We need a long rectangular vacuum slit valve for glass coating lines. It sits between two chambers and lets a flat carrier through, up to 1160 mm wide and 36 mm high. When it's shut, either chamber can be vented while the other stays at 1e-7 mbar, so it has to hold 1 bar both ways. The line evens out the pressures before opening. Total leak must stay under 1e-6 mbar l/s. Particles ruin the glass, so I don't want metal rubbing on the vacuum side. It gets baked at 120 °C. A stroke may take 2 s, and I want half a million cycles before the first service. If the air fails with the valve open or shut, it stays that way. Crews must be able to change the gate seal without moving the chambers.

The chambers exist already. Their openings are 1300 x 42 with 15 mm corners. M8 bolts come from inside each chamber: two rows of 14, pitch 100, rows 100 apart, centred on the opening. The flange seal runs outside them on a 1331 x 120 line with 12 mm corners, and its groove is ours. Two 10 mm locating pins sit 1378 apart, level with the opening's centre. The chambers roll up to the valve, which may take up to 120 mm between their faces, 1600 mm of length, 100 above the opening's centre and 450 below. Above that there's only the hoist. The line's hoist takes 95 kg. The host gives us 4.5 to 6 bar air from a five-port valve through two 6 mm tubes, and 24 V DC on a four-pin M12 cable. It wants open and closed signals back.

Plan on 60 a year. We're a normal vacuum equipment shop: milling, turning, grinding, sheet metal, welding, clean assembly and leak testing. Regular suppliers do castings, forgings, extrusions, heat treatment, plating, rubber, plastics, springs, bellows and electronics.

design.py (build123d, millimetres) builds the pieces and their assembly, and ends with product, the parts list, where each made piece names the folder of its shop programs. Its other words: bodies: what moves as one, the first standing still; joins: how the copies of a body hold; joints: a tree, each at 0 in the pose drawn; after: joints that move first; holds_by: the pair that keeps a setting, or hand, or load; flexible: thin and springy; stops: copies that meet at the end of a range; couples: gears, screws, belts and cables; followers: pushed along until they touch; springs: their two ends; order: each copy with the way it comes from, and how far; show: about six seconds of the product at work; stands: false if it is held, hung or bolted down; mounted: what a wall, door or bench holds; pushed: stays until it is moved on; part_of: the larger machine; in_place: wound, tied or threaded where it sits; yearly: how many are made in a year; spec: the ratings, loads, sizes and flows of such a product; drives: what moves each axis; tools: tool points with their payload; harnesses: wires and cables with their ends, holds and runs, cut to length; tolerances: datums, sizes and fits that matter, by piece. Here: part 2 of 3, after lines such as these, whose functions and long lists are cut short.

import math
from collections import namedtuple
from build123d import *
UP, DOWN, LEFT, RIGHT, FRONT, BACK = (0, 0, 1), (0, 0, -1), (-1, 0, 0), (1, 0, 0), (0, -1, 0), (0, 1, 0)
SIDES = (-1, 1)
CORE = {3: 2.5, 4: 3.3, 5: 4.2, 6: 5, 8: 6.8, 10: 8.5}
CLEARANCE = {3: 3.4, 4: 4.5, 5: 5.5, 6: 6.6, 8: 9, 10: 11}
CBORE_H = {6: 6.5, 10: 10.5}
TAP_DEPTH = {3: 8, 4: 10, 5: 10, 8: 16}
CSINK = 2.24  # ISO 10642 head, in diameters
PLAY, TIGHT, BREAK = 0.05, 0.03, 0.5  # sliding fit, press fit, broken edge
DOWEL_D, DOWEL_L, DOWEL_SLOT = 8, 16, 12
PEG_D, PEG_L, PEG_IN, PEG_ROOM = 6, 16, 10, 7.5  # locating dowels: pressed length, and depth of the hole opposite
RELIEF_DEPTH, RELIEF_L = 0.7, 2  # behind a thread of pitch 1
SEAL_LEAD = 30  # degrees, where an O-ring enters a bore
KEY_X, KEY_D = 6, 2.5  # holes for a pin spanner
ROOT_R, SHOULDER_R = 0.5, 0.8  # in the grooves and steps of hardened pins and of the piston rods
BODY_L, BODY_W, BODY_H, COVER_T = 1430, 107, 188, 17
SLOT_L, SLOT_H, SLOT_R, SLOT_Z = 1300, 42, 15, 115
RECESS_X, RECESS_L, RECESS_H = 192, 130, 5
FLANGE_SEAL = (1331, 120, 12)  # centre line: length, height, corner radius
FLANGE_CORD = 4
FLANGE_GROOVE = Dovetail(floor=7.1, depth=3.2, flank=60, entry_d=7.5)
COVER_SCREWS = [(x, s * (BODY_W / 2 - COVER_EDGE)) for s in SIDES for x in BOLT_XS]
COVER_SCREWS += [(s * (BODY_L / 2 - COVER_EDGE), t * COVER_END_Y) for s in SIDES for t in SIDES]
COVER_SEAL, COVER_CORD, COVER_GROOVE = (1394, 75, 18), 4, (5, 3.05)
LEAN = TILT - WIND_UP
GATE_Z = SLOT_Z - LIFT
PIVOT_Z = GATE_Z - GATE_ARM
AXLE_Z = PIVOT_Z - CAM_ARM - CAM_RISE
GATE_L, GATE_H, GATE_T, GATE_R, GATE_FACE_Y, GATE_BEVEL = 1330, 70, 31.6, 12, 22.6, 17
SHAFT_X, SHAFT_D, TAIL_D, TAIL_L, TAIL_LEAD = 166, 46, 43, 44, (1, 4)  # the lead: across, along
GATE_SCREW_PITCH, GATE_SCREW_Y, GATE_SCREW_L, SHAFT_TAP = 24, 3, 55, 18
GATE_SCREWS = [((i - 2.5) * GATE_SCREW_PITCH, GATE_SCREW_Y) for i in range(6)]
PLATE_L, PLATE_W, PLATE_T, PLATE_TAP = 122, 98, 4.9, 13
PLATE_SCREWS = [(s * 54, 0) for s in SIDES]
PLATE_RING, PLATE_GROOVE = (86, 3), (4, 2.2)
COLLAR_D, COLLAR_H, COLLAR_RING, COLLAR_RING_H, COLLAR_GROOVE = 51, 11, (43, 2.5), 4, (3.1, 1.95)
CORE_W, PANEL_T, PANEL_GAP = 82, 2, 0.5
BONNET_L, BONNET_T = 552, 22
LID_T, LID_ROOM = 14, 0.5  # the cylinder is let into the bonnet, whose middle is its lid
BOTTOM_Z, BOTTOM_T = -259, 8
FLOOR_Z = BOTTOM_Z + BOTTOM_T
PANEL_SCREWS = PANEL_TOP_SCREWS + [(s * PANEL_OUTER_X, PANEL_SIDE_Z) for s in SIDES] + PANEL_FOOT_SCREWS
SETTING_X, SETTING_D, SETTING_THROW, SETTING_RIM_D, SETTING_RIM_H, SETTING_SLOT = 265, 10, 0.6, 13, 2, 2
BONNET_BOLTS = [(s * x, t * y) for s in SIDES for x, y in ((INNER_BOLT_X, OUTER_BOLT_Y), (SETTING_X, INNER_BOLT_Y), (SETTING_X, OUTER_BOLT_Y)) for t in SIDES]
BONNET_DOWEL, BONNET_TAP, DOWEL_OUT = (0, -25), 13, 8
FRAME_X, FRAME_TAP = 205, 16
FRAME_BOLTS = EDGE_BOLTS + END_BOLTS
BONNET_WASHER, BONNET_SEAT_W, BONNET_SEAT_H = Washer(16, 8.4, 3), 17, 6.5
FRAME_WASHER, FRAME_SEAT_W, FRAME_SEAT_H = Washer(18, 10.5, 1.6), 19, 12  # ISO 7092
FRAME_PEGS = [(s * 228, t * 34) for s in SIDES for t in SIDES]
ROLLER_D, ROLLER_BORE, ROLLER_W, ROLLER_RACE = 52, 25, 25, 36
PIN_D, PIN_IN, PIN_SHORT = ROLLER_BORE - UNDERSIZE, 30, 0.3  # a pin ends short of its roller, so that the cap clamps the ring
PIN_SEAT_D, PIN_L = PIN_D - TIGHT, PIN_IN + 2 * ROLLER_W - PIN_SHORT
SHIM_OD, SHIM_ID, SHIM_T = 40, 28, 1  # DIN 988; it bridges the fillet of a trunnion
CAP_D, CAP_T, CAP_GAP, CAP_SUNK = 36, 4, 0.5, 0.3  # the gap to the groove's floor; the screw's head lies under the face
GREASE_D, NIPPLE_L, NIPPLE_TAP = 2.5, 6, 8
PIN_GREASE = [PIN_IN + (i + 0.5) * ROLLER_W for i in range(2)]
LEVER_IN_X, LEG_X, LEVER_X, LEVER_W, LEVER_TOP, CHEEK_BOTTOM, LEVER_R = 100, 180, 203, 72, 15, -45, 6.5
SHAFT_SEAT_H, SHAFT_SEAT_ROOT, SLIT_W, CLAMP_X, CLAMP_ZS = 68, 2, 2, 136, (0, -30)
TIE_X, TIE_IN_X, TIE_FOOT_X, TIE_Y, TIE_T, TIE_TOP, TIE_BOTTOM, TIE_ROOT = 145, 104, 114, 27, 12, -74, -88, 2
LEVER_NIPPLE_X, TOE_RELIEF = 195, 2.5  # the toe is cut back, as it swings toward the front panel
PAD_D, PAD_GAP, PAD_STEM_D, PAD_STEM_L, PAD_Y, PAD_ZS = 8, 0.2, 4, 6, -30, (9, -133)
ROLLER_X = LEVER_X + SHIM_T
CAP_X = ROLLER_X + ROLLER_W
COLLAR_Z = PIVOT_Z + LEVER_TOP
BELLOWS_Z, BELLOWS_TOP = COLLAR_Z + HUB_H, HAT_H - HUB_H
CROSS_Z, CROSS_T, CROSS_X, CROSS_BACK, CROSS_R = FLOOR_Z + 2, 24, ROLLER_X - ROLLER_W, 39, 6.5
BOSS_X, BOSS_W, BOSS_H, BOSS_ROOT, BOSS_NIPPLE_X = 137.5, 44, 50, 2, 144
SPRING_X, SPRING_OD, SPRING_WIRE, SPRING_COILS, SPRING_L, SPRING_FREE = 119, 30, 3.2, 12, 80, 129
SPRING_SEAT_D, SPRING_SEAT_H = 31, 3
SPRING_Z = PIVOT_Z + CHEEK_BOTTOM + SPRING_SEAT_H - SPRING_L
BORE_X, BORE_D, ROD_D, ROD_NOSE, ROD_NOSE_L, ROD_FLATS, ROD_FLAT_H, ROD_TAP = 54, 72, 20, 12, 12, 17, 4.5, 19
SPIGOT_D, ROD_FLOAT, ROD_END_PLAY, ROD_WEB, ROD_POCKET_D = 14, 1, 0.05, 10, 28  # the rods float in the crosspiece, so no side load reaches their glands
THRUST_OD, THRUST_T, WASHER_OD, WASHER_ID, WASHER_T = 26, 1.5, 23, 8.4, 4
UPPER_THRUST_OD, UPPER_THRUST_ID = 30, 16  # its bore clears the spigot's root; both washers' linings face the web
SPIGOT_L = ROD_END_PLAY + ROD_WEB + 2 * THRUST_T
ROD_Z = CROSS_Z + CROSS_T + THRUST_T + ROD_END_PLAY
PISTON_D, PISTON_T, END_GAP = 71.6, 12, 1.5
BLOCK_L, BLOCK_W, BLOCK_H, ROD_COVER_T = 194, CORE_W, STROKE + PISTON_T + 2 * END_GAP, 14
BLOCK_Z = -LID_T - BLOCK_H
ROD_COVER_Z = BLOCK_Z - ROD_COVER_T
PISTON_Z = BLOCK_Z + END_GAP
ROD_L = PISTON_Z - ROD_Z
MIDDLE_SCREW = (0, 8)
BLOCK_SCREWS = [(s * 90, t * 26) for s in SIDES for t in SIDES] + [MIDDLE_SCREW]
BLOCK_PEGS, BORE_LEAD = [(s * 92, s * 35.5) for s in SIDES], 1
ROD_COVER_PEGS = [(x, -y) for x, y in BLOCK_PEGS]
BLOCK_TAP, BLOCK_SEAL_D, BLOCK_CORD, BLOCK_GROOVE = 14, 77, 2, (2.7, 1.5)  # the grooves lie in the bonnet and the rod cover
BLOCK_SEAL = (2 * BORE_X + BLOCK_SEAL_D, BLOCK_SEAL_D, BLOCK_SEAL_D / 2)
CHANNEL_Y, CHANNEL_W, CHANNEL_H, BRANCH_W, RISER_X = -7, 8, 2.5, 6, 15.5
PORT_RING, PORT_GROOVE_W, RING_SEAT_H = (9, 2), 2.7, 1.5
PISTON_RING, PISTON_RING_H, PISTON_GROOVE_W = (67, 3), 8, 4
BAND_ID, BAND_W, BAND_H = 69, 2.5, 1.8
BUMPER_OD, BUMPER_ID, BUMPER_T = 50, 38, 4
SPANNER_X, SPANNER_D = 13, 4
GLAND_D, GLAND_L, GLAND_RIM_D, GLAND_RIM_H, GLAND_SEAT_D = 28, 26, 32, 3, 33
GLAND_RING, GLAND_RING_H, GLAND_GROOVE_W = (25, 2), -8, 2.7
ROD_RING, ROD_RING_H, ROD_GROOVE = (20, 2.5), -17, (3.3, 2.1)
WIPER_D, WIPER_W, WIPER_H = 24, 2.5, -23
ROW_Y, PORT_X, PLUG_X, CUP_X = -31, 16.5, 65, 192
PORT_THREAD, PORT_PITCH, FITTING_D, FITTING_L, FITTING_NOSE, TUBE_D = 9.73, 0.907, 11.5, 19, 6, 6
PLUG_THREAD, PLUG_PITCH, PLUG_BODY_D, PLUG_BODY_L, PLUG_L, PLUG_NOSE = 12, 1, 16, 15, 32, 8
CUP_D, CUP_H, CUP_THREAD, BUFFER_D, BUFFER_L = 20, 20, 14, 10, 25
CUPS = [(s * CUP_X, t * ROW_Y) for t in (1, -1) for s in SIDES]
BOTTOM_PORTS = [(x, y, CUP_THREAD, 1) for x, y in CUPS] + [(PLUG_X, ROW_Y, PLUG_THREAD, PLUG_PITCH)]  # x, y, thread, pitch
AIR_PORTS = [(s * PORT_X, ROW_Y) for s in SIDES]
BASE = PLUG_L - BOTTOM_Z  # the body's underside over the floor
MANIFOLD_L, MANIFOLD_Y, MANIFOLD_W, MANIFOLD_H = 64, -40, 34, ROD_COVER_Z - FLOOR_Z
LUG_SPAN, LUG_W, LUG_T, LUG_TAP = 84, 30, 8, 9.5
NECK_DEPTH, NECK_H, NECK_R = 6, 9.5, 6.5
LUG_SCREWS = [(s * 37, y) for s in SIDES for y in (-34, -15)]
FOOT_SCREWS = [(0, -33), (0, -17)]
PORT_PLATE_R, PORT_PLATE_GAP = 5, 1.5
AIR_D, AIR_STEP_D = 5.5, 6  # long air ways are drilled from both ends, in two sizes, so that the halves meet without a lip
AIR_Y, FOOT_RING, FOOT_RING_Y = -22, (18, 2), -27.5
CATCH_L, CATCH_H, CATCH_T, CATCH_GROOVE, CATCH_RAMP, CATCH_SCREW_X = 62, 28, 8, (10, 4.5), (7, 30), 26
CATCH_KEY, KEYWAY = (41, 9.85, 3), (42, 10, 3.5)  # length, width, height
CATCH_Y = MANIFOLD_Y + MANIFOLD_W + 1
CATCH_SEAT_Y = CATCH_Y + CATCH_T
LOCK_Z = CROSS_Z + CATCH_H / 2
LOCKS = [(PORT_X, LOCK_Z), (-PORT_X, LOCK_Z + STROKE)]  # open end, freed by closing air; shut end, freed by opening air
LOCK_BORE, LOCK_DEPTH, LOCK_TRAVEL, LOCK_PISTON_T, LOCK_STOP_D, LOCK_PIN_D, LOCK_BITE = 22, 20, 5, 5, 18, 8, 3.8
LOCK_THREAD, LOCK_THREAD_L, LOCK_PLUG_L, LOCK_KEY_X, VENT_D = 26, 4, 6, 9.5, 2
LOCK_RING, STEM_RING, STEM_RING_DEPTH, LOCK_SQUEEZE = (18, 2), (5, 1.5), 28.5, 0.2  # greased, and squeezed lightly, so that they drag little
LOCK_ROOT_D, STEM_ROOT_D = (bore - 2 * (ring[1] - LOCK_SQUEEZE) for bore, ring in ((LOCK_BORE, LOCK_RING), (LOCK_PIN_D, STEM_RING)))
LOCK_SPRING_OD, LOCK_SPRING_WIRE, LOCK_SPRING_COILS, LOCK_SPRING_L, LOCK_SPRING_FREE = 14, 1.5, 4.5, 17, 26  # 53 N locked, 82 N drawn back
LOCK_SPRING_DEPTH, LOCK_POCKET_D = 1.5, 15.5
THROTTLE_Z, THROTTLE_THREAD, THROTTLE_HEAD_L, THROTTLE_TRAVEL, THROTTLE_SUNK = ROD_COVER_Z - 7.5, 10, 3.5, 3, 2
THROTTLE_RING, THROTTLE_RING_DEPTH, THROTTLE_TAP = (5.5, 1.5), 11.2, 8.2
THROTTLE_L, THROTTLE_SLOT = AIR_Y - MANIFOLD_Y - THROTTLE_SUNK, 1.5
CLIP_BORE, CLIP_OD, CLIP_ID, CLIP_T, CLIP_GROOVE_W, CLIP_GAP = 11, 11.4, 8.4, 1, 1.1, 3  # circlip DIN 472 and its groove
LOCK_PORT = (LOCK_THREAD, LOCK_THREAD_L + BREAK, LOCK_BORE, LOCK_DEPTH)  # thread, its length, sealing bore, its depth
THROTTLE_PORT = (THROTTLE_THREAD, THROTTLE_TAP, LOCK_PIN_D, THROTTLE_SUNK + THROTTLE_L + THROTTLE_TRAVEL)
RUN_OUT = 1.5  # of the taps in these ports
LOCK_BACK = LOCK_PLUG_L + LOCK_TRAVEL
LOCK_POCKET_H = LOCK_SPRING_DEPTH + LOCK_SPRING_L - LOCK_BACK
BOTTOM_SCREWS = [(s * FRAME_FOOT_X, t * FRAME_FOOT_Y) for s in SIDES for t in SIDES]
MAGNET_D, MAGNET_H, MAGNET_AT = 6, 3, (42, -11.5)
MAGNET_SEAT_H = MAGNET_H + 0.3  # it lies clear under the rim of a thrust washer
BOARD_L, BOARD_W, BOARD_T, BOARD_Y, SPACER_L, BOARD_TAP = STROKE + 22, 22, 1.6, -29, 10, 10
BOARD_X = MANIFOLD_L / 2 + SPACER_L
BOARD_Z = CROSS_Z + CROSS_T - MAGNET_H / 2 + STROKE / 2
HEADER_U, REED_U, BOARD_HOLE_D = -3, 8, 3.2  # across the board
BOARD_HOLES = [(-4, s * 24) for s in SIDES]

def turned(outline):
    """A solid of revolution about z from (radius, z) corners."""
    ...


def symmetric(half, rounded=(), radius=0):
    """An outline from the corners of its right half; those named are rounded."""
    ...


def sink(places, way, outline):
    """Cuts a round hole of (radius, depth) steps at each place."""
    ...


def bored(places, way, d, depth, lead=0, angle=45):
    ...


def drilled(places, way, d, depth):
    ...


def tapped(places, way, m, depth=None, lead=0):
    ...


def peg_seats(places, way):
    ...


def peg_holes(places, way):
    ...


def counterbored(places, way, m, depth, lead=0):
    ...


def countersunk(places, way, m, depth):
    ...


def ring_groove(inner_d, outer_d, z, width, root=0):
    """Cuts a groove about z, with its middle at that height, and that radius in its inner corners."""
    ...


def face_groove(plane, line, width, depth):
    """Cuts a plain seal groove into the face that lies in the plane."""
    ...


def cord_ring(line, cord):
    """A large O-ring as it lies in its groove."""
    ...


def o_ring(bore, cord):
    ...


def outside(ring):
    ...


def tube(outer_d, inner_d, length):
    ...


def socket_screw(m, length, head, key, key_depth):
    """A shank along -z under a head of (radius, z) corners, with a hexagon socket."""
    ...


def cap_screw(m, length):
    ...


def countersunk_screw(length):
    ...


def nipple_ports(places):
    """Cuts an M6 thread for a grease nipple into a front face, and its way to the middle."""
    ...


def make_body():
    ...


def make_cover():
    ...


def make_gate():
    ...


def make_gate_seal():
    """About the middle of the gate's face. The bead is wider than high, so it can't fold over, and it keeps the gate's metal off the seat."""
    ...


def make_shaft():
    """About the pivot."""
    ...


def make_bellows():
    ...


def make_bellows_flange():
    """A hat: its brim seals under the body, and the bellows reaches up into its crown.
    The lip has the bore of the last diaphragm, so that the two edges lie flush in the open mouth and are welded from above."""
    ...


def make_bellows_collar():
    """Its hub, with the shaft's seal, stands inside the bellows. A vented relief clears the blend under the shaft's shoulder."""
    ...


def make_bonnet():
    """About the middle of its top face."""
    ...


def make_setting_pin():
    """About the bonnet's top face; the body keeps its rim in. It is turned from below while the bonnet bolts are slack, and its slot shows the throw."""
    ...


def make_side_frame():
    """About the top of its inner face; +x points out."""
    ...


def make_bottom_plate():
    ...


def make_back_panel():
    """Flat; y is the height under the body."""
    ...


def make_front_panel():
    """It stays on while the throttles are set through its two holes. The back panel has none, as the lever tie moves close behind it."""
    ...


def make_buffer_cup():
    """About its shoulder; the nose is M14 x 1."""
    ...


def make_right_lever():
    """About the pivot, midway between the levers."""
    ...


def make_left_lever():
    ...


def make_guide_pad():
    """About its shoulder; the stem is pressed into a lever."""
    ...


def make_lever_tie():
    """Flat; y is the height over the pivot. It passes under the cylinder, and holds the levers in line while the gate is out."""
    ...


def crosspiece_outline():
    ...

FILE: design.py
def make_crosspiece():
    """Stainless, and so non-magnetic round the magnet. A boss at each end takes a roller pin."""
    axle, seat = AXLE_Z - CROSS_Z, CROSS_Z + CROSS_T - SPRING_Z
    with BuildPart() as part:
        extrude(crosspiece_outline(), amount=BOSS_H)
        with BuildSketch(Plane.XZ):
            with Locations((0, CROSS_T)):
                RectangleRounded(2 * BOSS_X, BOSS_H, BOSS_ROOT, align=(Align.CENTER, Align.MIN))
        extrude(amount=CROSS_BACK, both=True, mode=Mode.SUBTRACT)
        rods = [(s * BORE_X, 0, 0) for s in SIDES]
        bored(rods, UP, ROD_POCKET_D, CROSS_T - ROD_WEB)
        bored(rods, UP, SPIGOT_D + 2 * ROD_FLOAT, CROSS_T)
        bored([(s * SPRING_X, 0, CROSS_T) for s in SIDES], DOWN, SPRING_SEAT_D, seat)
        bored([(*MAGNET_AT, CROSS_T)], DOWN, MAGNET_D + 2 * PLAY, MAGNET_SEAT_H)
        with BuildSketch(Plane.XZ.offset(-CATCH_SEAT_Y)):
            with Locations((0, CATCH_H / 2)):
                SlotOverall(*KEYWAY[:2])
        extrude(amount=-KEYWAY[2], mode=Mode.SUBTRACT)
        chamfer(part.edges(Select.LAST).group_by(Axis.Y)[0], BREAK)
        tapped([(s * CATCH_SCREW_X, CATCH_SEAT_Y, CATCH_H / 2) for s in SIDES], BACK, 4)
        for s in SIDES:
            bored([(s * CROSS_X, 0, axle)], (-s, 0, 0), PIN_SEAT_D, PIN_IN, BREAK)
            drilled([(s * CROSS_X, 0, axle)], (-s, 0, 0), CORE[5], CROSS_X - BOSS_NIPPLE_X)
        nipple_ports([(s * BOSS_NIPPLE_X, -BOSS_W / 2, axle) for s in SIDES])
    return part.part


def make_roller_pin():
    """About its inner end. It carries a cam roller and a guide roller side by side, and is hollow for their grease."""
    r, bore = PIN_D / 2, CORE[5] / 2
    with BuildPart() as part:
        add(turned([(bore, 0), (r - BREAK, 0), (r, 3 * BREAK), (r, PIN_L - BREAK), (r - BREAK, PIN_L), (bore, PIN_L)]))
        bored([(0, 0, PIN_L)], DOWN, 5, TAP_DEPTH[5])  # M5
        bored([(0, 0, z) for z in PIN_GREASE], FRONT, GREASE_D, PIN_D)
    return part.part


def make_roller_cap():
    with BuildPart() as part:
        add(tube(CAP_D, 0, CAP_T))
        chamfer(part.edges().sort_by(Axis.Z)[-1], BREAK)
        bored([(0, 0, CAP_T)], DOWN, CLEARANCE[5], CAP_T, (CSINK * 5 - CLEARANCE[5]) / 2 + CAP_SUNK)
    return part.part


def make_lift_spring():
    return tube(SPRING_OD, SPRING_OD - 2 * SPRING_WIRE, SPRING_L)


# Twin cylinder

def port_groove(place, way):
    """Cuts the groove for a small O-ring that has pressure outside it, and so needs an inner wall."""
    with Locations(Plane(origin=place, z_dir=way)):
        add(tube(PORT_RING[0] + 2 * PORT_GROOVE_W, PORT_RING[0], RING_SEAT_H), mode=Mode.SUBTRACT)


def make_cylinder_block():
    """Closing air enters both bores through the channel in the underside, opening air through the one on top."""
    with BuildPart() as part:
        with BuildSketch():
            Rectangle(BLOCK_L, BLOCK_W)
            with Locations(*[(s * BORE_X, 0) for s in SIDES]):
                Circle(BORE_D / 2, mode=Mode.SUBTRACT)
        extrude(amount=BLOCK_H)
        bored([(s * BORE_X, 0, BLOCK_H) for s in SIDES], DOWN, BORE_D, CHANNEL_H, BORE_LEAD, SEAL_LEAD)
        bored([(-RISER_X, AIR_Y, 0)], UP, AIR_D, BLOCK_H)
        drilled([(-RISER_X, AIR_Y, BLOCK_H)], DOWN, AIR_STEP_D, BLOCK_H / 2)
        port_groove((-RISER_X, AIR_Y, 0), UP)
        for z, inward, port_x, pegs in ((0, UP, RISER_X, ROD_COVER_PEGS), (BLOCK_H, DOWN, -RISER_X, BLOCK_PEGS)):
            with BuildSketch(Plane.XY.offset(z)):
                with Locations((0, CHANNEL_Y)):
                    Rectangle(2 * BORE_X, CHANNEL_W)
                with Locations((port_x, (AIR_Y + CHANNEL_Y) / 2)):
                    SlotCenterToCenter(CHANNEL_Y - AIR_Y, BRANCH_W, rotation=90)
            extrude(amount=CHANNEL_H, both=True, mode=Mode.SUBTRACT)
            tapped([(x, y, z) for x, y in BLOCK_SCREWS], inward, 6, BLOCK_TAP)
            port_groove((*MIDDLE_SCREW, z), inward)
            peg_seats([(x, y, z) for x, y in pegs], inward)
    return part.part


def make_rod_cover():
    with BuildPart() as part:
        with BuildSketch():
            Rectangle(BLOCK_L, BLOCK_W)
            with Locations(*[(s * BORE_X, 0) for s in SIDES]):
                Circle(GLAND_D / 2, mode=Mode.SUBTRACT)
            with Locations(*[(s * RISER_X, AIR_Y) for s in SIDES]):
                Circle(AIR_D / 2, mode=Mode.SUBTRACT)
        extrude(amount=ROD_COVER_T)
        face_groove(Plane.XY.offset(ROD_COVER_T), BLOCK_SEAL, *BLOCK_GROOVE)
        bored([(s * BORE_X, 0, ROD_COVER_T) for s in SIDES], DOWN, GLAND_SEAT_D, GLAND_RIM_H)
        bored([(s * BORE_X, 0, ROD_COVER_T - GLAND_RIM_H) for s in SIDES], DOWN, GLAND_D, GLAND_RIM_H, BORE_LEAD, SEAL_LEAD)
        peg_holes([(x, y, ROD_COVER_T) for x, y in ROD_COVER_PEGS], DOWN)
        counterbored([(x, y, 0) for x, y in BLOCK_SCREWS], UP, 6, ROD_COVER_T)
        tapped([(x, y, 0) for x, y in LUG_SCREWS], UP, 5, LUG_TAP)
    return part.part


def make_rod_gland():
    """About the top of its rim."""
    r, bore = (GLAND_D + TIGHT) / 2, ROD_D / 2
    with BuildPart() as part:
        add(turned([(bore, BREAK - GLAND_L), (bore + BREAK, -GLAND_L), (r - BREAK, -GLAND_L), (r, 3 * BREAK - GLAND_L), (r, -GLAND_RIM_H),
                    (GLAND_RIM_D / 2, -GLAND_RIM_H), (GLAND_RIM_D / 2, 0), (bore + BREAK, 0), (bore, -BREAK)]))
        ring_groove(GLAND_RING[0], GLAND_RIM_D, GLAND_RING_H, GLAND_GROOVE_W)
        ring_groove(ROD_D - 1, ROD_D + 2 * ROD_GROOVE[1], ROD_RING_H, ROD_GROOVE[0])
        ring_groove(ROD_D - 1, WIPER_D, WIPER_H, WIPER_W)
    return part.part


def make_piston():
    with BuildPart() as part:
        add(tube(PISTON_D, ROD_NOSE, PISTON_T))
        ring_groove(PISTON_RING[0], BORE_D, PISTON_RING_H, PISTON_GROOVE_W)
        ring_groove(BAND_ID, BORE_D, BAND_H + BAND_W / 2, BAND_W)
        for z in (0, PISTON_T):
            ring_groove(BUMPER_ID, BUMPER_OD, z, 2 * (BUMPER_T - END_GAP))
        drilled([(s * SPANNER_X, 0, PISTON_T) for s in SIDES], DOWN, SPANNER_D, SPANNER_D)
    return part.part


def piston_rod_blank():
    """Spigot, spanner flats, shank and nose."""
    r, spigot, nose, top = (ROD_D - PLAY) / 2, (SPIGOT_D - PLAY) / 2, ROD_NOSE / 2, ROD_L + ROD_NOSE_L
    with BuildPart() as part:
        add(turned([(0, -SPIGOT_L), (spigot, -SPIGOT_L), (spigot, 0), (r - BREAK, 0), (r, 3 * BREAK), (r, ROD_L),
                    (nose, ROD_L), (nose, top - 1), (nose - 1, top), (0, top)]))
        ring_groove(ROD_NOSE - 2 * RELIEF_DEPTH, ROD_D, ROD_L + RELIEF_L / 2, RELIEF_L)
        with BuildSketch():
            Rectangle(ROD_D, ROD_D)
            Rectangle(ROD_FLATS, ROD_D, mode=Mode.SUBTRACT)
        extrude(amount=ROD_FLAT_H, mode=Mode.SUBTRACT)
        tapped([(0, 0, -SPIGOT_L)], UP, 8, ROD_TAP)
    return part.part


def make_piston_rod():
    """About its lower shoulder; the M12 x 1 nose is sealed into the piston. The washer is screwed to the spigot's end, and leaves the crosspiece free to slide."""
    with BuildPart() as part:
        add(piston_rod_blank())
        shoulder = part.edges().filter_by(GeomType.CIRCLE).filter_by_position(Axis.Z, -PLAY, PLAY)
        fillet(shoulder.sort_by(SortBy.RADIUS)[0], SHOULDER_R)
    return part.part


# Air manifold, end locks and signals

def manifold_outline():
    """Necked under the lugs, so that their screws' heads lie flat."""
    side, neck, under = MANIFOLD_L / 2, MANIFOLD_L / 2 - NECK_DEPTH, MANIFOLD_H - LUG_T
    half = [(side, 0), (side, under - NECK_H - NECK_DEPTH), (neck, under - NECK_H), (neck, under), (LUG_SPAN / 2, under), (LUG_SPAN / 2, MANIFOLD_H)]
    return symmetric(half, half[2:4], NECK_R)


def make_air_manifold():
    """About the middle of its lower front edge. Each air way passes through a lock's chamber and a throttle."""
    with BuildPart() as part:
        with BuildSketch(Plane.XZ):
            add(manifold_outline())
        extrude(amount=-MANIFOLD_W)
        # The lugs are set back from the rod glands
        with BuildSketch(Plane.XZ.offset(-LUG_W)):
            with Locations(*[(s * MANIFOLD_L, MANIFOLD_H) for s in SIDES]):
                Rectangle(MANIFOLD_L, 2 * (LUG_T + NECK_H))
        extrude(amount=-MANIFOLD_W, mode=Mode.SUBTRACT)
        bored([(s * PORT_X, AIR_Y - MANIFOLD_Y, 0) for s in SIDES], UP, AIR_D, MANIFOLD_H)
        drilled([(s * PORT_X, AIR_Y - MANIFOLD_Y, 0) for s in SIDES], UP, AIR_STEP_D, MANIFOLD_H / 2)
        bored([(s * PORT_X, FOOT_RING_Y - MANIFOLD_Y, 0) for s in SIDES], UP, outside(FOOT_RING), RING_SEAT_H)
        bored([(s * PORT_X, AIR_Y - MANIFOLD_Y, MANIFOLD_H) for s in SIDES], DOWN, outside(PORT_RING), RING_SEAT_H)
        locks = [(x, 0, z - FLOOR_Z) for x, z in LOCKS]
        sink(locks, BACK, fine_port(*LOCK_PORT))
        bored([(x, LOCK_DEPTH, z) for x, _, z in locks], BACK, LOCK_PIN_D, MANIFOLD_W, BORE_LEAD)
        throttles = [(s * PORT_X, 0, THROTTLE_Z - FLOOR_Z) for s in SIDES]
        sink(throttles, BACK, fine_port(*THROTTLE_PORT))
        lip = THROTTLE_SUNK - CLIP_GROOVE_W
        sink(throttles, BACK, [(CLIP_BORE / 2, 0), (CLIP_BORE / 2, lip), (CLIP_OD / 2, lip), (CLIP_OD / 2, THROTTLE_SUNK)])
        bored([(x, y - MANIFOLD_Y, MANIFOLD_H) for x, y in LUG_SCREWS], DOWN, CLEARANCE[5], LUG_T)
        tapped([(x, y - MANIFOLD_Y, 0) for x, y in FOOT_SCREWS], UP, 5)
        tapped([(MANIFOLD_L / 2, BOARD_Y + u - MANIFOLD_Y, BOARD_Z + v - FLOOR_Z) for u, v in BOARD_HOLES], LEFT, 3, BOARD_TAP)
    return part.part

def make_port_plate():
    """It closes the manifold's foot, and carries the air fittings."""
    with BuildPart() as part:
        with BuildSketch():
            with Locations((0, MANIFOLD_Y + MANIFOLD_W / 2)):
                RectangleRounded(MANIFOLD_L, MANIFOLD_W, PORT_PLATE_R)
        extrude(amount=BOTTOM_T)
        countersunk([(x, y, 0) for x, y in FOOT_SCREWS], UP, 5, BOTTOM_T)
        bored([(x, y, 0) for x, y in AIR_PORTS], UP, PORT_THREAD, BOTTOM_T)  # G1/8, ISO 228
    return part.part


def fine_port(thread, length, d, depth):
    """Steps of a sealing bore behind a thread of pitch 1, with a lead-in for the O-ring; a wide thread leaves a shoulder round it."""
    core, floor, mouth = (thread - 1) / 2, length + RUN_OUT, d / 2 + BREAK
    return [(thread / 2, 0), (thread / 2, length), (core, length), (core, floor), *[(mouth, floor)] * (mouth < core), (d / 2, floor + BREAK), (d / 2, depth)]


def lock_pin_blank():
    """Spring pocket, piston, stop and stem."""
    pocket, piston, pin = LOCK_POCKET_D / 2, LOCK_BORE / 2 - PLAY, (LOCK_PIN_D - PLAY) / 2
    stop, tip = LOCK_DEPTH - LOCK_BACK, CATCH_Y + LOCK_BITE - MANIFOLD_Y - LOCK_BACK
    return turned([(0, LOCK_POCKET_H), (pocket, LOCK_POCKET_H), (pocket, 0), (piston, 0), (piston, LOCK_PISTON_T), (LOCK_STOP_D / 2, LOCK_PISTON_T),
                   (LOCK_STOP_D / 2, stop), (pin, stop), (pin, tip - BREAK), (pin - BREAK, tip), (0, tip)])


def make_lock_pin():
    """About its back, +z toward the catch. Air on the piston's ring face draws it out of the catch."""
    with BuildPart() as part:
        add(lock_pin_blank())
        steps = part.edges().filter_by(GeomType.CIRCLE).group_by(Axis.Z)[1:4]
        fillet([step.sort_by(SortBy.RADIUS)[0] for step in steps], SHOULDER_R)
        ring_groove(LOCK_ROOT_D, LOCK_BORE, LOCK_PISTON_T / 2, LOCK_RING[1] + BREAK, ROOT_R)
        ring_groove(STEM_ROOT_D, LOCK_BORE, STEM_RING_DEPTH - LOCK_BACK, STEM_RING[1] + BREAK, ROOT_R)
    return part.part


def make_lock_plug():
    """M26 x 1; its nose is screwed home on the port's shoulder. It seats the spring, stops the pin and vents the room behind it."""
    r, nose = LOCK_THREAD / 2, LOCK_THREAD / 2 - RELIEF_DEPTH
    with BuildPart() as part:
        add(turned([(0, 0), (r - BREAK, 0), (r, BREAK), (r, LOCK_THREAD_L - BREAK), (r - BREAK, LOCK_THREAD_L),
                    (nose, LOCK_THREAD_L), (nose, LOCK_PLUG_L), (0, LOCK_PLUG_L)]))
        bored([(0, 0, LOCK_PLUG_L)], DOWN, LOCK_SPRING_OD + BREAK, LOCK_PLUG_L - LOCK_SPRING_DEPTH)
        Hole(VENT_D / 2)
        drilled([(s * LOCK_KEY_X, 0, 0) for s in SIDES], UP, KEY_D, KEY_D)
    return part.part


def make_lock_spring():
    return tube(LOCK_SPRING_OD, LOCK_SPRING_OD - 2 * LOCK_SPRING_WIRE, LOCK_SPRING_L)


def make_lock_catch():
    """About the middle of its front face. The ramps push a pin back; it then drops into the groove. The key on its back takes the load."""
    (gap, depth), (run, angle) = CATCH_GROOVE, CATCH_RAMP
    half = [(CATCH_T, CATCH_H / 2), (run * math.tan(math.radians(angle)), CATCH_H / 2), (0, CATCH_H / 2 - run), (0, gap / 2), (depth, gap / 2)]
    with BuildPart() as part:
        with BuildSketch(Plane.YZ) as outline:
            Polygon(*half, *[(y, -z) for y, z in reversed(half)], align=None)
            fillet([v for v in outline.vertices() if math.isclose(v.X, depth)], BREAK)
        extrude(amount=CATCH_L / 2, both=True)
        with BuildSketch(Plane.XZ.offset(-CATCH_T)):
            SlotOverall(*CATCH_KEY[:2])
        extrude(amount=-CATCH_KEY[2])
        fillet(part.faces().filter_by(Axis.Y).sort_by(Axis.Y)[-2].inner_wires()[0].edges(), ROOT_R)
        bored([(s * CATCH_SCREW_X, 0, 0) for s in SIDES], BACK, CLEARANCE[4], CATCH_T)
    return part.part


def make_throttle_screw():
    """M10 x 1. Its plunger narrows the air way as it is screwed in; a circlip keeps it from coming out."""
    r, plunger = THROTTLE_THREAD / 2, (LOCK_PIN_D - PLAY) / 2
    with BuildPart() as part:
        add(turned([(0, 0), (r - BREAK, 0), (r, BREAK), (r, THROTTLE_HEAD_L - BREAK), (r - BREAK, THROTTLE_HEAD_L), (plunger, THROTTLE_HEAD_L),
                    (plunger, THROTTLE_L - BREAK), (plunger - BREAK, THROTTLE_L), (0, THROTTLE_L)]))
        ring_groove(THROTTLE_RING[0], THROTTLE_THREAD, THROTTLE_RING_DEPTH - THROTTLE_SUNK, THROTTLE_RING[1] + BREAK)
        Box(THROTTLE_THREAD, THROTTLE_SLOT, 2 * THROTTLE_SLOT, mode=Mode.SUBTRACT)
    return part.part


def make_sensor_board():
    with BuildPart() as part:
        with BuildSketch():
            Rectangle(BOARD_W, BOARD_L)
            with Locations(*BOARD_HOLES):
                Circle(BOARD_HOLE_D / 2, mode=Mode.SUBTRACT)
        extrude(amount=BOARD_T)
    return part.part


# Bought parts

def make_roller_inner_ring():
    return tube(ROLLER_RACE, ROLLER_BORE, ROLLER_W)


def make_roller_outer_ring():
    with BuildPart() as part:
        with Locations((0, 0, BREAK)):
            add(tube(ROLLER_D, ROLLER_RACE + PLAY, ROLLER_W - 2 * BREAK))
        chamfer(part.edges().filter_by(GeomType.CIRCLE).group_by(SortBy.RADIUS)[-1], BREAK)
    return part.part


def make_air_fitting():
    r, sleeve = FITTING_D / 2, 3 - FITTING_L
    with BuildPart() as part:
        add(turned([(2, FITTING_NOSE), (2, -3), (TUBE_D / 2, -3), (TUBE_D / 2, -FITTING_L), (r - BREAK, -FITTING_L), (r - BREAK, sleeve - 1.5),
                    (4, sleeve - 1.5), (4, sleeve), (r, sleeve), (r, 0), (PORT_THREAD / 2, 0), (PORT_THREAD / 2, FITTING_NOSE)]))
        with BuildSketch():
            RegularPolygon(13 / 2, 6, major_radius=False)
            Circle(TUBE_D / 2, mode=Mode.SUBTRACT)
        extrude(amount=-5)
    return part.part


def make_signal_plug():
    r = PLUG_THREAD / 2
    with BuildPart() as part:
        add(turned([(0, -PLUG_L), (r - BREAK, -PLUG_L), (r, BREAK - PLUG_L), (r, -PLUG_BODY_L), (PLUG_BODY_D / 2 - 1, -PLUG_BODY_L),
                    (PLUG_BODY_D / 2, 1 - PLUG_BODY_L), (PLUG_BODY_D / 2, 0), (r, 0), (r, PLUG_NOSE), (0, PLUG_NOSE)]))
        with BuildSketch():
            RegularPolygon(17 / 2, 6, major_radius=False)
        extrude(amount=-5)
        bored([(0, 0, -PLUG_L)], UP, 9, 10)
        with BuildSketch(Plane.XY.offset(10 - PLUG_L)):
            with PolarLocations(2.5, 4, 45):
                Circle(0.5)
        extrude(amount=-7)
    return part.part


def make_gate_screw():
    with BuildPart() as part:
        add(cap_screw(10, GATE_SCREW_L))
        Hole(1)
    return part.part


def make_grease_nipple():
    with BuildPart() as part:
        with BuildSketch():
            RegularPolygon(7 / 2, 6, major_radius=False)
        extrude(amount=3)
        Cylinder(3, NIPPLE_L, align=(Align.CENTER, Align.CENTER, Align.MAX))
        sink([(0, 0, 3)], DOWN, [(3, 0), (1, 1.2)])
    return part.part


def make_throttle_clip():
    with BuildPart() as part:
        add(tube(CLIP_OD, CLIP_ID, CLIP_T))
        Box(CLIP_OD, CLIP_GAP, CLIP_T, align=(Align.MIN, Align.CENTER, Align.MIN), mode=Mode.SUBTRACT)
    return part.part


def make_rod_wiper():
    """About its middle; the lip points down the rod."""
    r, lip, half = WIPER_D / 2, (ROD_D - PLAY) / 2 - 0.2, WIPER_W / 2
    return turned([(lip, -half), (r, -half), (r, half), (lip + 1, half), (lip, BREAK - half)])


def make_panel_screw():
    return socket_screw(4, 8, [(2, 0), (3.8, 0), (3.8, 0.3), (3.45, 0.9), (1.6, 2.2)], 2.5, 1.3)


def dowel(d, length):
    with BuildPart() as part:
        add(tube(d, 0, length))
        chamfer(part.edges().filter_by(GeomType.CIRCLE), d / 10)
    return part.part


def make_bonnet_dowel():
    return dowel(DOWEL_D, DOWEL_L)


def make_locating_dowel():
    return dowel(PEG_D, PEG_L)


# Places

def point(x, y, z):
    return [x, y, BASE + z]


def at(x, y, z, way=UP):
    """The place of a piece whose own z points that way."""
    return Location(Plane(origin=tuple(point(x, y, z)), x_dir=BACK if way[0] else RIGHT, z_dir=way))


def on_side(s):
    return at(s * FRAME_X, 0, -BONNET_T) * Rot(0, 0, 90 - 90 * s)


def in_manifold(x, z, depth):
    return at(x, MANIFOLD_Y + depth, z, BACK)


GATE_PLACE = at(0, 0, GATE_Z) * Rot(LEAN, 0, 0)
GATE_UP = tuple(Plane(GATE_PLACE).z_dir)
SEAL_ON_GATE = Pos(0, GATE_FACE_Y, 0) * Rot(-90, 0, 0)
ROLLERS = [(s, x, z) for x, z in ((ROLLER_X, PIVOT_Z), (CROSS_X, AXLE_Z), (ROLLER_X, AXLE_Z)) for s in SIDES]  # pivot, cam, guide
CAPS = [(s, z) for z in (PIVOT_Z, AXLE_Z) for s in SIDES]
NIPPLES = [(s * x, -width / 2, z) for x, width, z in ((LEVER_NIPPLE_X, LEVER_W, PIVOT_Z), (BOSS_NIPPLE_X, BOSS_W, AXLE_Z)) for s in SIDES]
RING_LIFT = RING_SEAT_H / 2

if __name__ == "__main__":
    flange_seal, block_seal = cord_ring(FLANGE_SEAL, FLANGE_CORD), cord_ring(BLOCK_SEAL, BLOCK_CORD)
    shaft, bellows_flange, side_frame = make_shaft(), make_bellows_flange(), make_side_frame()
    roller_pin, roller_cap, buffer_cup = make_roller_pin(), make_roller_cap(), make_buffer_cup()
    cover_screw, bolt, gate_screw = cap_screw(6, 20), cap_screw(8, 30), make_gate_screw()
    panel_screw, flush_screw, port_ring = make_panel_screw(), countersunk_screw(16), o_ring(*PORT_RING)
    assembly = Compound(children=[
        at(0, 0, 0) * make_body(),  # Body-1
        at(0, 0, BODY_H) * make_cover(),  # Cover-1
        *[at(x, y, BODY_H + COVER_T - CBORE_H[6]) * cover_screw for x, y in COVER_SCREWS],  # Cover screw
        at(0, 0, BODY_H - COVER_GROOVE[1] + COVER_CORD / 2) * cord_ring(COVER_SEAL, COVER_CORD),  # Cover seal-1
        *[at(0, s * (BODY_W / 2 - FLANGE_GROOVE.depth + FLANGE_CORD / 2), SLOT_Z, BACK) * flange_seal for s in SIDES],  # Flange seal
        GATE_PLACE * make_gate(),  # Gate-1
        GATE_PLACE * SEAL_ON_GATE * make_gate_seal(),  # Gate seal-1
        *[GATE_PLACE * Pos(s * SHAFT_X + x, y, GATE_H / 2 - CBORE_H[10]) * gate_screw for s in SIDES for x, y in GATE_SCREWS],  # Gate screw
        *[at(s * SHAFT_X, 0, PIVOT_Z) * shaft for s in SIDES],  # Shaft
        *[at(s * SHAFT_X, 0, BELLOWS_Z) * make_bellows() for s in SIDES],  # Bellows
        *[at(s * SHAFT_X, 0, 0) * bellows_flange for s in SIDES],  # Bellows flange
        *[at(s * SHAFT_X + x, y, PLATE_T) * flush_screw for s in SIDES for x, y in PLATE_SCREWS],  # Flange screw
        *[at(s * SHAFT_X, 0, (RECESS_H + PLATE_T - PLATE_GROOVE[1]) / 2) * o_ring(*PLATE_RING) for s in SIDES],  # Bonnet O-ring
        *[at(s * SHAFT_X, 0, COLLAR_Z) * make_bellows_collar() for s in SIDES],  # Bellows collar
        *[at(s * SHAFT_X, 0, COLLAR_Z + COLLAR_RING_H) * o_ring(*COLLAR_RING) for s in SIDES],  # Collar O-ring
        at(0, 0, 0) * make_bonnet(),  # Bonnet-1
        *[at(x, y, BONNET_SEAT_H - BONNET_T, DOWN) * tube(*BONNET_WASHER) for x, y in BONNET_BOLTS],  # Bonnet washer
        *[at(x, y, BONNET_SEAT_H - BONNET_T - BONNET_WASHER.thick, DOWN) * bolt for x, y in BONNET_BOLTS],  # Bonnet bolt
        at(*BONNET_DOWEL, DOWEL_OUT - DOWEL_L) * make_bonnet_dowel(),  # Bonnet dowel-1
        *[at(s * SETTING_X, 0, 0) * make_setting_pin() for s in SIDES],  # Setting pin
        *[on_side(s) * side_frame for s in SIDES],  # Side frame
        *[at(x, y, -FRAME_SEAT_H) * tube(*FRAME_WASHER) for x, y in FRAME_BOLTS],  # Frame washer
        *[at(x, y, FRAME_WASHER.thick - FRAME_SEAT_H) * cap_screw(10, 25) for x, y in FRAME_BOLTS],  # Frame bolt
        *[at(x, y, -BONNET_T - PEG_IN) * make_locating_dowel() for x, y in FRAME_PEGS],  # Locating dowel
        *[at(x, y, -LID_T - PEG_IN) * make_locating_dowel() for x, y in BLOCK_PEGS],  # Locating dowel
        *[at(x, y, BLOCK_Z + PEG_IN, DOWN) * make_locating_dowel() for x, y in ROD_COVER_PEGS],  # Locating dowel
        at(0, 0, BOTTOM_Z) * make_bottom_plate(),  # Bottom plate-1
        *[at(x, y, BOTTOM_Z, DOWN) * flush_screw for x, y in BOTTOM_SCREWS],  # Bottom screw
        at(0, -CORE_W / 2, 0, FRONT) * make_front_panel(),  # Front panel-1
        at(0, CORE_W / 2 + PANEL_T, 0, FRONT) * make_back_panel(),  # Back panel-1
        *[at(x, s * (CORE_W / 2 + PANEL_T), z, (0, s, 0)) * panel_screw for s in SIDES for x, z in PANEL_SCREWS],  # Panel screw
        *[at(x, y, BOTTOM_Z) * buffer_cup for x, y in CUPS],  # Buffer cup
        *[at(x, y, CROSS_Z - BUFFER_L) * tube(BUFFER_D, 0, BUFFER_L) for x, y in CUPS],  # Buffer
        at(0, 0, PIVOT_Z) * make_left_lever(),  # Left lever-1
        at(0, 0, PIVOT_Z) * make_right_lever(),  # Right lever-1
        *[at(s * LEVER_X, PAD_Y, PIVOT_Z + z, (s, 0, 0)) * make_guide_pad() for s in SIDES for z in PAD_ZS],  # Guide pad
        at(0, TIE_Y + TIE_T, PIVOT_Z, FRONT) * make_lever_tie(),  # Lever tie-1
        *[at(s * CLAMP_X, CBORE_H[10] - LEVER_W / 2, PIVOT_Z + z, FRONT) * cap_screw(10, 65) for s in SIDES for z in CLAMP_ZS],  # Clamp screw
        *[at(s * LEVER_X, 0, PIVOT_Z, (s, 0, 0)) * tube(SHIM_OD, SHIM_ID, SHIM_T) for s in SIDES],  # Roller shim
        *[at(s * x, 0, z, (s, 0, 0)) * make_roller_inner_ring() for s, x, z in ROLLERS],  # Roller inner ring
        *[at(s * x, 0, z, (s, 0, 0)) * make_roller_outer_ring() for s, x, z in ROLLERS],  # Roller outer ring
        *[at(s * (CROSS_X - PIN_IN), 0, AXLE_Z, (s, 0, 0)) * roller_pin for s in SIDES],  # Roller pin
        *[at(s * CAP_X, 0, z, (s, 0, 0)) * roller_cap for s, z in CAPS],  # Roller cap
        *[at(s * (CAP_X + CAP_T - CAP_SUNK), 0, z, (s, 0, 0)) * countersunk_screw(12) for s, z in CAPS],  # Roller cap screw
        *[at(*place, FRONT) * make_grease_nipple() for place in NIPPLES],  # Grease nipple
        *[at(s * SPRING_X, 0, SPRING_Z) * make_lift_spring() for s in SIDES],  # Lift spring
        at(0, 0, CROSS_Z) * make_crosspiece(),  # Crosspiece-1
        at(0, 0, BLOCK_Z) * make_cylinder_block(),  # Cylinder block-1
        *[at(x, y, -CBORE_H[6]) * cover_screw for x, y in BLOCK_SCREWS],  # Cylinder screw
        *[at(0, 0, z) * block_seal for z in (BLOCK_Z - BLOCK_GROOVE[1] / 2, BLOCK_GROOVE[1] / 2 - LID_T)],  # Cylinder seal
        at(-RISER_X, AIR_Y, BLOCK_Z + RING_LIFT) * port_ring,  # Port O-ring-1
        *[at(*MIDDLE_SCREW, z) * port_ring for z in (BLOCK_Z + RING_LIFT, -LID_T - RING_LIFT)],  # Port O-ring
        *[at(s * PORT_X, AIR_Y, ROD_COVER_Z - RING_LIFT) * port_ring for s in SIDES],  # Port O-ring
        at(0, 0, ROD_COVER_Z) * make_rod_cover(),  # Rod cover-1
        *[at(x, y, ROD_COVER_Z + CBORE_H[6], DOWN) * cover_screw for x, y in BLOCK_SCREWS],  # Rod cover screw
        *[at(s * BORE_X, 0, BLOCK_Z) * make_rod_gland() for s in SIDES],  # Rod gland
        *[at(s * BORE_X, 0, BLOCK_Z + GLAND_RING_H) * o_ring(*GLAND_RING) for s in SIDES],  # Gland O-ring
        *[at(s * BORE_X, 0, BLOCK_Z + ROD_RING_H) * o_ring(*ROD_RING) for s in SIDES],  # Rod seal
        *[at(s * BORE_X, 0, BLOCK_Z + WIPER_H) * make_rod_wiper() for s in SIDES],  # Rod wiper
        *[at(s * BORE_X, 0, PISTON_Z) * make_piston() for s in SIDES],  # Piston
        *[at(s * BORE_X, 0, PISTON_Z + PISTON_RING_H) * o_ring(*PISTON_RING) for s in SIDES],  # Piston seal
        *[at(s * BORE_X, 0, PISTON_Z + BAND_H) * tube(BORE_D - PLAY, BAND_ID, BAND_W) for s in SIDES],  # Wear band
        *[at(s * BORE_X, 0, z) * tube(BUMPER_OD, BUMPER_ID, BUMPER_T) for z in (PISTON_Z + PISTON_T + END_GAP - BUMPER_T, BLOCK_Z) for s in SIDES],  # Piston bumper
        *[at(s * BORE_X, 0, ROD_Z) * make_piston_rod() for s in SIDES],  # Piston rod
        *[at(s * BORE_X, 0, ROD_Z - SPIGOT_L) * tube(THRUST_OD, SPIGOT_D, THRUST_T) for s in SIDES],  # Thrust washer
        *[at(s * BORE_X, 0, CROSS_Z + CROSS_T) * tube(UPPER_THRUST_OD, UPPER_THRUST_ID, THRUST_T) for s in SIDES],  # Upper thrust washer
        *[at(s * BORE_X, 0, ROD_Z - SPIGOT_L, DOWN) * tube(WASHER_OD, WASHER_ID, WASHER_T) for s in SIDES],  # Rod washer
        *[at(s * BORE_X, 0, ROD_Z - SPIGOT_L - WASHER_T, DOWN) * cap_screw(8, 20) for s in SIDES],  # Rod screw
        at(0, MANIFOLD_Y, FLOOR_Z) * make_air_manifold(),  # Air manifold-1
        *[at(x, y, ROD_COVER_Z - LUG_T, DOWN) * cap_screw(5, 16) for x, y in LUG_SCREWS],  # Manifold screw
        *[at(s * PORT_X, FOOT_RING_Y, FLOOR_Z + RING_LIFT) * o_ring(*FOOT_RING) for s in SIDES],  # Inlet O-ring
        at(0, 0, BOTTOM_Z) * make_port_plate(),  # Port plate-1
        *[at(x, y, BOTTOM_Z, DOWN) * flush_screw for x, y in FOOT_SCREWS],  # Port plate screw
        *[at(s * PORT_X, ROW_Y, BOTTOM_Z) * make_air_fitting() for s in SIDES],  # Air fitting
        *[in_manifold(x, z, LOCK_BACK) * make_lock_pin() for x, z in LOCKS],  # Lock pin
        *[in_manifold(x, z, LOCK_BACK + LOCK_PISTON_T / 2) * o_ring(LOCK_ROOT_D, LOCK_RING[1]) for x, z in LOCKS],  # Lock seal
        *[in_manifold(x, z, STEM_RING_DEPTH) * o_ring(STEM_ROOT_D, STEM_RING[1]) for x, z in LOCKS],  # Lock stem seal
        *[in_manifold(x, z, LOCK_SPRING_DEPTH) * make_lock_spring() for x, z in LOCKS],  # Lock spring
        *[in_manifold(x, z, 0) * make_lock_plug() for x, z in LOCKS],  # Lock plug
        at(0, CATCH_Y, LOCK_Z) * make_lock_catch(),  # Lock catch-1
        *[at(s * CATCH_SCREW_X, CATCH_Y + CATCH_GROOVE[1], LOCK_Z, FRONT) * cap_screw(4, 12) for s in SIDES],  # Catch screw
        *[in_manifold(s * PORT_X, THROTTLE_Z, THROTTLE_SUNK) * make_throttle_screw() for s in SIDES],  # Throttle screw
        *[in_manifold(s * PORT_X, THROTTLE_Z, THROTTLE_RING_DEPTH) * o_ring(*THROTTLE_RING) for s in SIDES],  # Throttle seal
        *[in_manifold(s * PORT_X, THROTTLE_Z, THROTTLE_SUNK - CLIP_T) * make_throttle_clip() for s in SIDES],  # Throttle circlip
        at(*MAGNET_AT, CROSS_Z + CROSS_T - MAGNET_SEAT_H) * tube(MAGNET_D, 0, MAGNET_H),  # Magnet-1
        at(BOARD_X, BOARD_Y, BOARD_Z, RIGHT) * make_sensor_board(),  # Sensor board-1
        *[at(MANIFOLD_L / 2, BOARD_Y + u, BOARD_Z + v, RIGHT) * tube(6, 3.2, SPACER_L) for u, v in BOARD_HOLES],  # Board spacer
        *[at(BOARD_X + BOARD_T, BOARD_Y + u, BOARD_Z + v, RIGHT) * cap_screw(3, 20) for u, v in BOARD_HOLES],  # Board screw
        at(PLUG_X, ROW_Y, BOTTOM_Z) * make_signal_plug(),  # Signal plug-1
    ])


def copies(name, count, first=1):
    return [f"{name}-{i}" for i in range(first, first + count)]


def put(names, way, travel):
    return {"put": [names] if isinstance(names, str) else names, "from": list(way), "travel": travel}


def made(name, material, finish, **more):
    return {name: {"folder": name.lower().replace(" ", "_"), "material": material, "finish": finish, **more}}


def thread(male, d, pitch, start, end):
    return {"male": male, "d": d, "pitch": pitch, "from": list(start), "to": list(end)}


def bought_screw(name, finish="stainless steel"):
    return {"bought": name, "material": "stainless steel 304", "finish": finish}


def steel_screw(name):
    """Class 12.9."""
    return {"bought": name, "material": ALLOY, "finish": "blackened steel"}


def bought_rubber(name):
    """All rubber is FKM, as baking the body heats the actuator too."""
    return {"bought": name, "material": "rubber FKM", "finish": "black rubber"}


def bought_ring(ring):
    return bought_rubber("ORING {:g}x{:g}".format(*ring))


def bought_cord(line, cord):
    length, height, radius = line
    bore = (2 * (length + height) - 8 * radius) / math.pi + 2 * radius - cord
    return bought_rubber(f"O-ring {bore:.0f} x {cord:g} FKM, 70 Shore A")


ALU, ALU_HARD, STAINLESS, TOOL_STEEL, ALLOY = "aluminium 6061-T6", "aluminium 7075-T6", "stainless steel 316L", "tool steel D2", "alloy steel 42CrMo4"

STAINLESS_HARD, PLATE_STEEL, CAM_STEEL, BRONZE = "stainless steel 316LN", "structural steel S355", "case-hardening steel 20MnCr5", "bronze CuSn12"
ALU_SHEET = "aluminium 5052-H32"
BELLOWS_STEEL = "stainless steel 17-4PH"
LIGHT, DARK = "#e2e6d6 aluminium", "#909090 hard anodised aluminium"
ROLLER = {"bought": "yoke track roller bearing NUTR25, 25 x 52 x 25, crowned R1000", "material": "bearing steel 100Cr6", "finish": "steel"}
PAIR = ((1, LEFT, "Left lever-1"), (2, RIGHT, "Right lever-1"))  # copy, outward, lever
AIR_LOW, AIR_HIGH = 0.45, 0.6  # MPa
SEAL_FORCE, HOLD_FORCE = 9900, 12400  # N on the gate: clamped, and with 1 bar from the seat side as well
PISTON_AREA = 2 * math.pi / 4 * (BORE_D ** 2 - ROD_D ** 2)
LOCK_AREA = math.pi / 4 * (LOCK_BORE ** 2 - LOCK_PIN_D ** 2)
LOCK_NAMES = ("open lock", "shut lock")
THROTTLE_NAMES = ("open throttle", "close throttle")
SIGNALS = (("+24V", "brown", 0.11), ("OPEN", "white", 0.05), ("GND", "blue", 0.01), ("CLOSED", "black", 0.05))
UNLOCKED = {name: LOCK_TRAVEL for name in LOCK_NAMES}

product = {
    "name": "Long rectangular vacuum slit valve",
    "yearly": 60,
    "part_of": "vacuum coating line",
    "stands": False,
    "mounted": ["Body-1"],
    "pieces": {
        **made("Body", ALU, LIGHT),
        **made("Cover", ALU, LIGHT),
        **made("Gate", ALU, LIGHT),
        **made("Gate seal", "rubber FKM", "black rubber"),
        **made("Shaft", STAINLESS_HARD, "stainless steel"),
        **made("Bellows", BELLOWS_STEEL, "stainless steel"),
        **made("Bellows flange", STAINLESS, "stainless steel"),
        **made("Bellows collar", STAINLESS, "stainless steel"),
        **made("Bonnet", ALU, LIGHT),
        **made("Setting pin", "stainless steel 304", "stainless steel"),
        **made("Side frame", ALLOY, "#909090 phosphated steel"),
        **made("Bottom plate", ALU, LIGHT, threads=[thread(False, d, pitch, (x, y, 0), (x, y, BOTTOM_T)) for x, y, d, pitch in BOTTOM_PORTS]),
        **made("Front panel", ALU_SHEET, LIGHT),
        **made("Back panel", ALU_SHEET, LIGHT),
        **made("Buffer cup", ALU, LIGHT, threads=[thread(True, CUP_THREAD, 1, (0, 0, 2), (0, 0, BOTTOM_T - BREAK))]),
        **made("Left lever", CAM_STEEL, "steel"),
        **made("Right lever", CAM_STEEL, "steel"),
        **made("Guide pad", BRONZE, "bronze"),
        **made("Lever tie", PLATE_STEEL, "blackened steel"),
        **made("Crosspiece", "stainless steel 304", "stainless steel"),
        **made("Roller pin", ALLOY, "steel"),
        **made("Roller cap", BRONZE, "bronze"),
        **made("Lift spring", "spring steel", "steel"),
        **made("Cylinder block", ALU, DARK),
        **made("Rod cover", ALU, "aluminium"),
        **made("Rod gland", BRONZE, "bronze"),
        **made("Piston", ALU, "aluminium", threads=[thread(False, ROD_NOSE, 1, (0, 0, 0), (0, 0, PISTON_T))]),
        **made("Piston rod", "stainless steel 304", "stainless steel", threads=[thread(True, ROD_NOSE, 1, (0, 0, ROD_L + 2), (0, 0, ROD_L + ROD_NOSE_L))]),
        **made("Air manifold", ALU_HARD, DARK, threads=[
            *[thread(False, LOCK_THREAD, 1, (x, 0, z - FLOOR_Z), (x, LOCK_THREAD_L + BREAK, z - FLOOR_Z)) for x, z in LOCKS],
            *[thread(False, THROTTLE_THREAD, 1, (s * PORT_X, THROTTLE_SUNK, THROTTLE_Z - FLOOR_Z),
                     (s * PORT_X, THROTTLE_TAP, THROTTLE_Z - FLOOR_Z)) for s in SIDES]]),
        **made("Port plate", ALU, LIGHT, threads=[thread(False, PORT_THREAD, PORT_PITCH, (x, y, 0), (x, y, BOTTOM_T)) for x, y in AIR_PORTS]),
        **made("Lock pin", "stainless steel 420", "stainless steel"),
        **made("Lock plug", "brass C360", "brass", threads=[thread(True, LOCK_THREAD, 1, (0, 0, 0), (0, 0, LOCK_THREAD_L))]),
        **made("Lock spring", "spring steel", "steel"),
        **made("Lock catch", TOOL_STEEL, "steel"),
        **made("Throttle screw", "brass C360", "brass", threads=[thread(True, THROTTLE_THREAD, 1, (0, 0, 0), (0, 0, THROTTLE_HEAD_L))]),
        **made("Sensor board", "FR4", "green plastic"),
        "Flange seal": bought_cord(FLANGE_SEAL, FLANGE_CORD),
        "Cover seal": bought_cord(COVER_SEAL, COVER_CORD),
        "Cylinder seal": bought_cord(BLOCK_SEAL, BLOCK_CORD),
        "Bonnet O-ring": bought_ring(PLATE_RING),
        "Collar O-ring": bought_ring(COLLAR_RING),
        "Port O-ring": bought_ring(PORT_RING),
        "Inlet O-ring": bought_ring(FOOT_RING),
        "Gland O-ring": bought_ring(GLAND_RING),
        "Rod seal": bought_ring(ROD_RING),
        "Piston seal": bought_ring(PISTON_RING),
        "Lock seal": bought_ring(LOCK_RING),
        "Lock stem seal": bought_ring(STEM_RING),
        "Throttle seal": bought_ring(THROTTLE_RING),
        "Throttle circlip": {"bought": "circlip for bores DIN 472 11 x 1", "material": "spring steel", "finish": "blackened steel", "flexible": True},
        "Rod wiper": bought_rubber("FKM rod wiper 20 x 24 x 2.5"),
        "Wear band": {"bought": f"split PTFE guide ring {BORE_D} x {BAND_ID} x {BAND_W}", "material": "PTFE", "finish": "brown plastic", "flexible": True},
        "Piston bumper": bought_rubber("FKM cushion ring 50 x 38 x 4, 90 Shore A"),
        "Buffer": bought_rubber("FKM buffer 10 x 25, 90 Shore A"),
        "Roller inner ring": {**ROLLER, "grams": 90},
        "Roller outer ring": {**ROLLER, "grams": 190},
        "Roller shim": {"bought": "shim ring DIN 988 28 x 40 x 1", "material": "spring steel", "finish": "steel"},
        "Thrust washer": {"bought": "PTFE-lined thrust washer 14 x 26 x 1.5", "material": "phosphor bronze", "finish": "bronze"},
        "Upper thrust washer": {"bought": "PTFE-lined thrust washer 16 x 30 x 1.5, bronze backed", "material": "phosphor bronze", "finish": "bronze"},
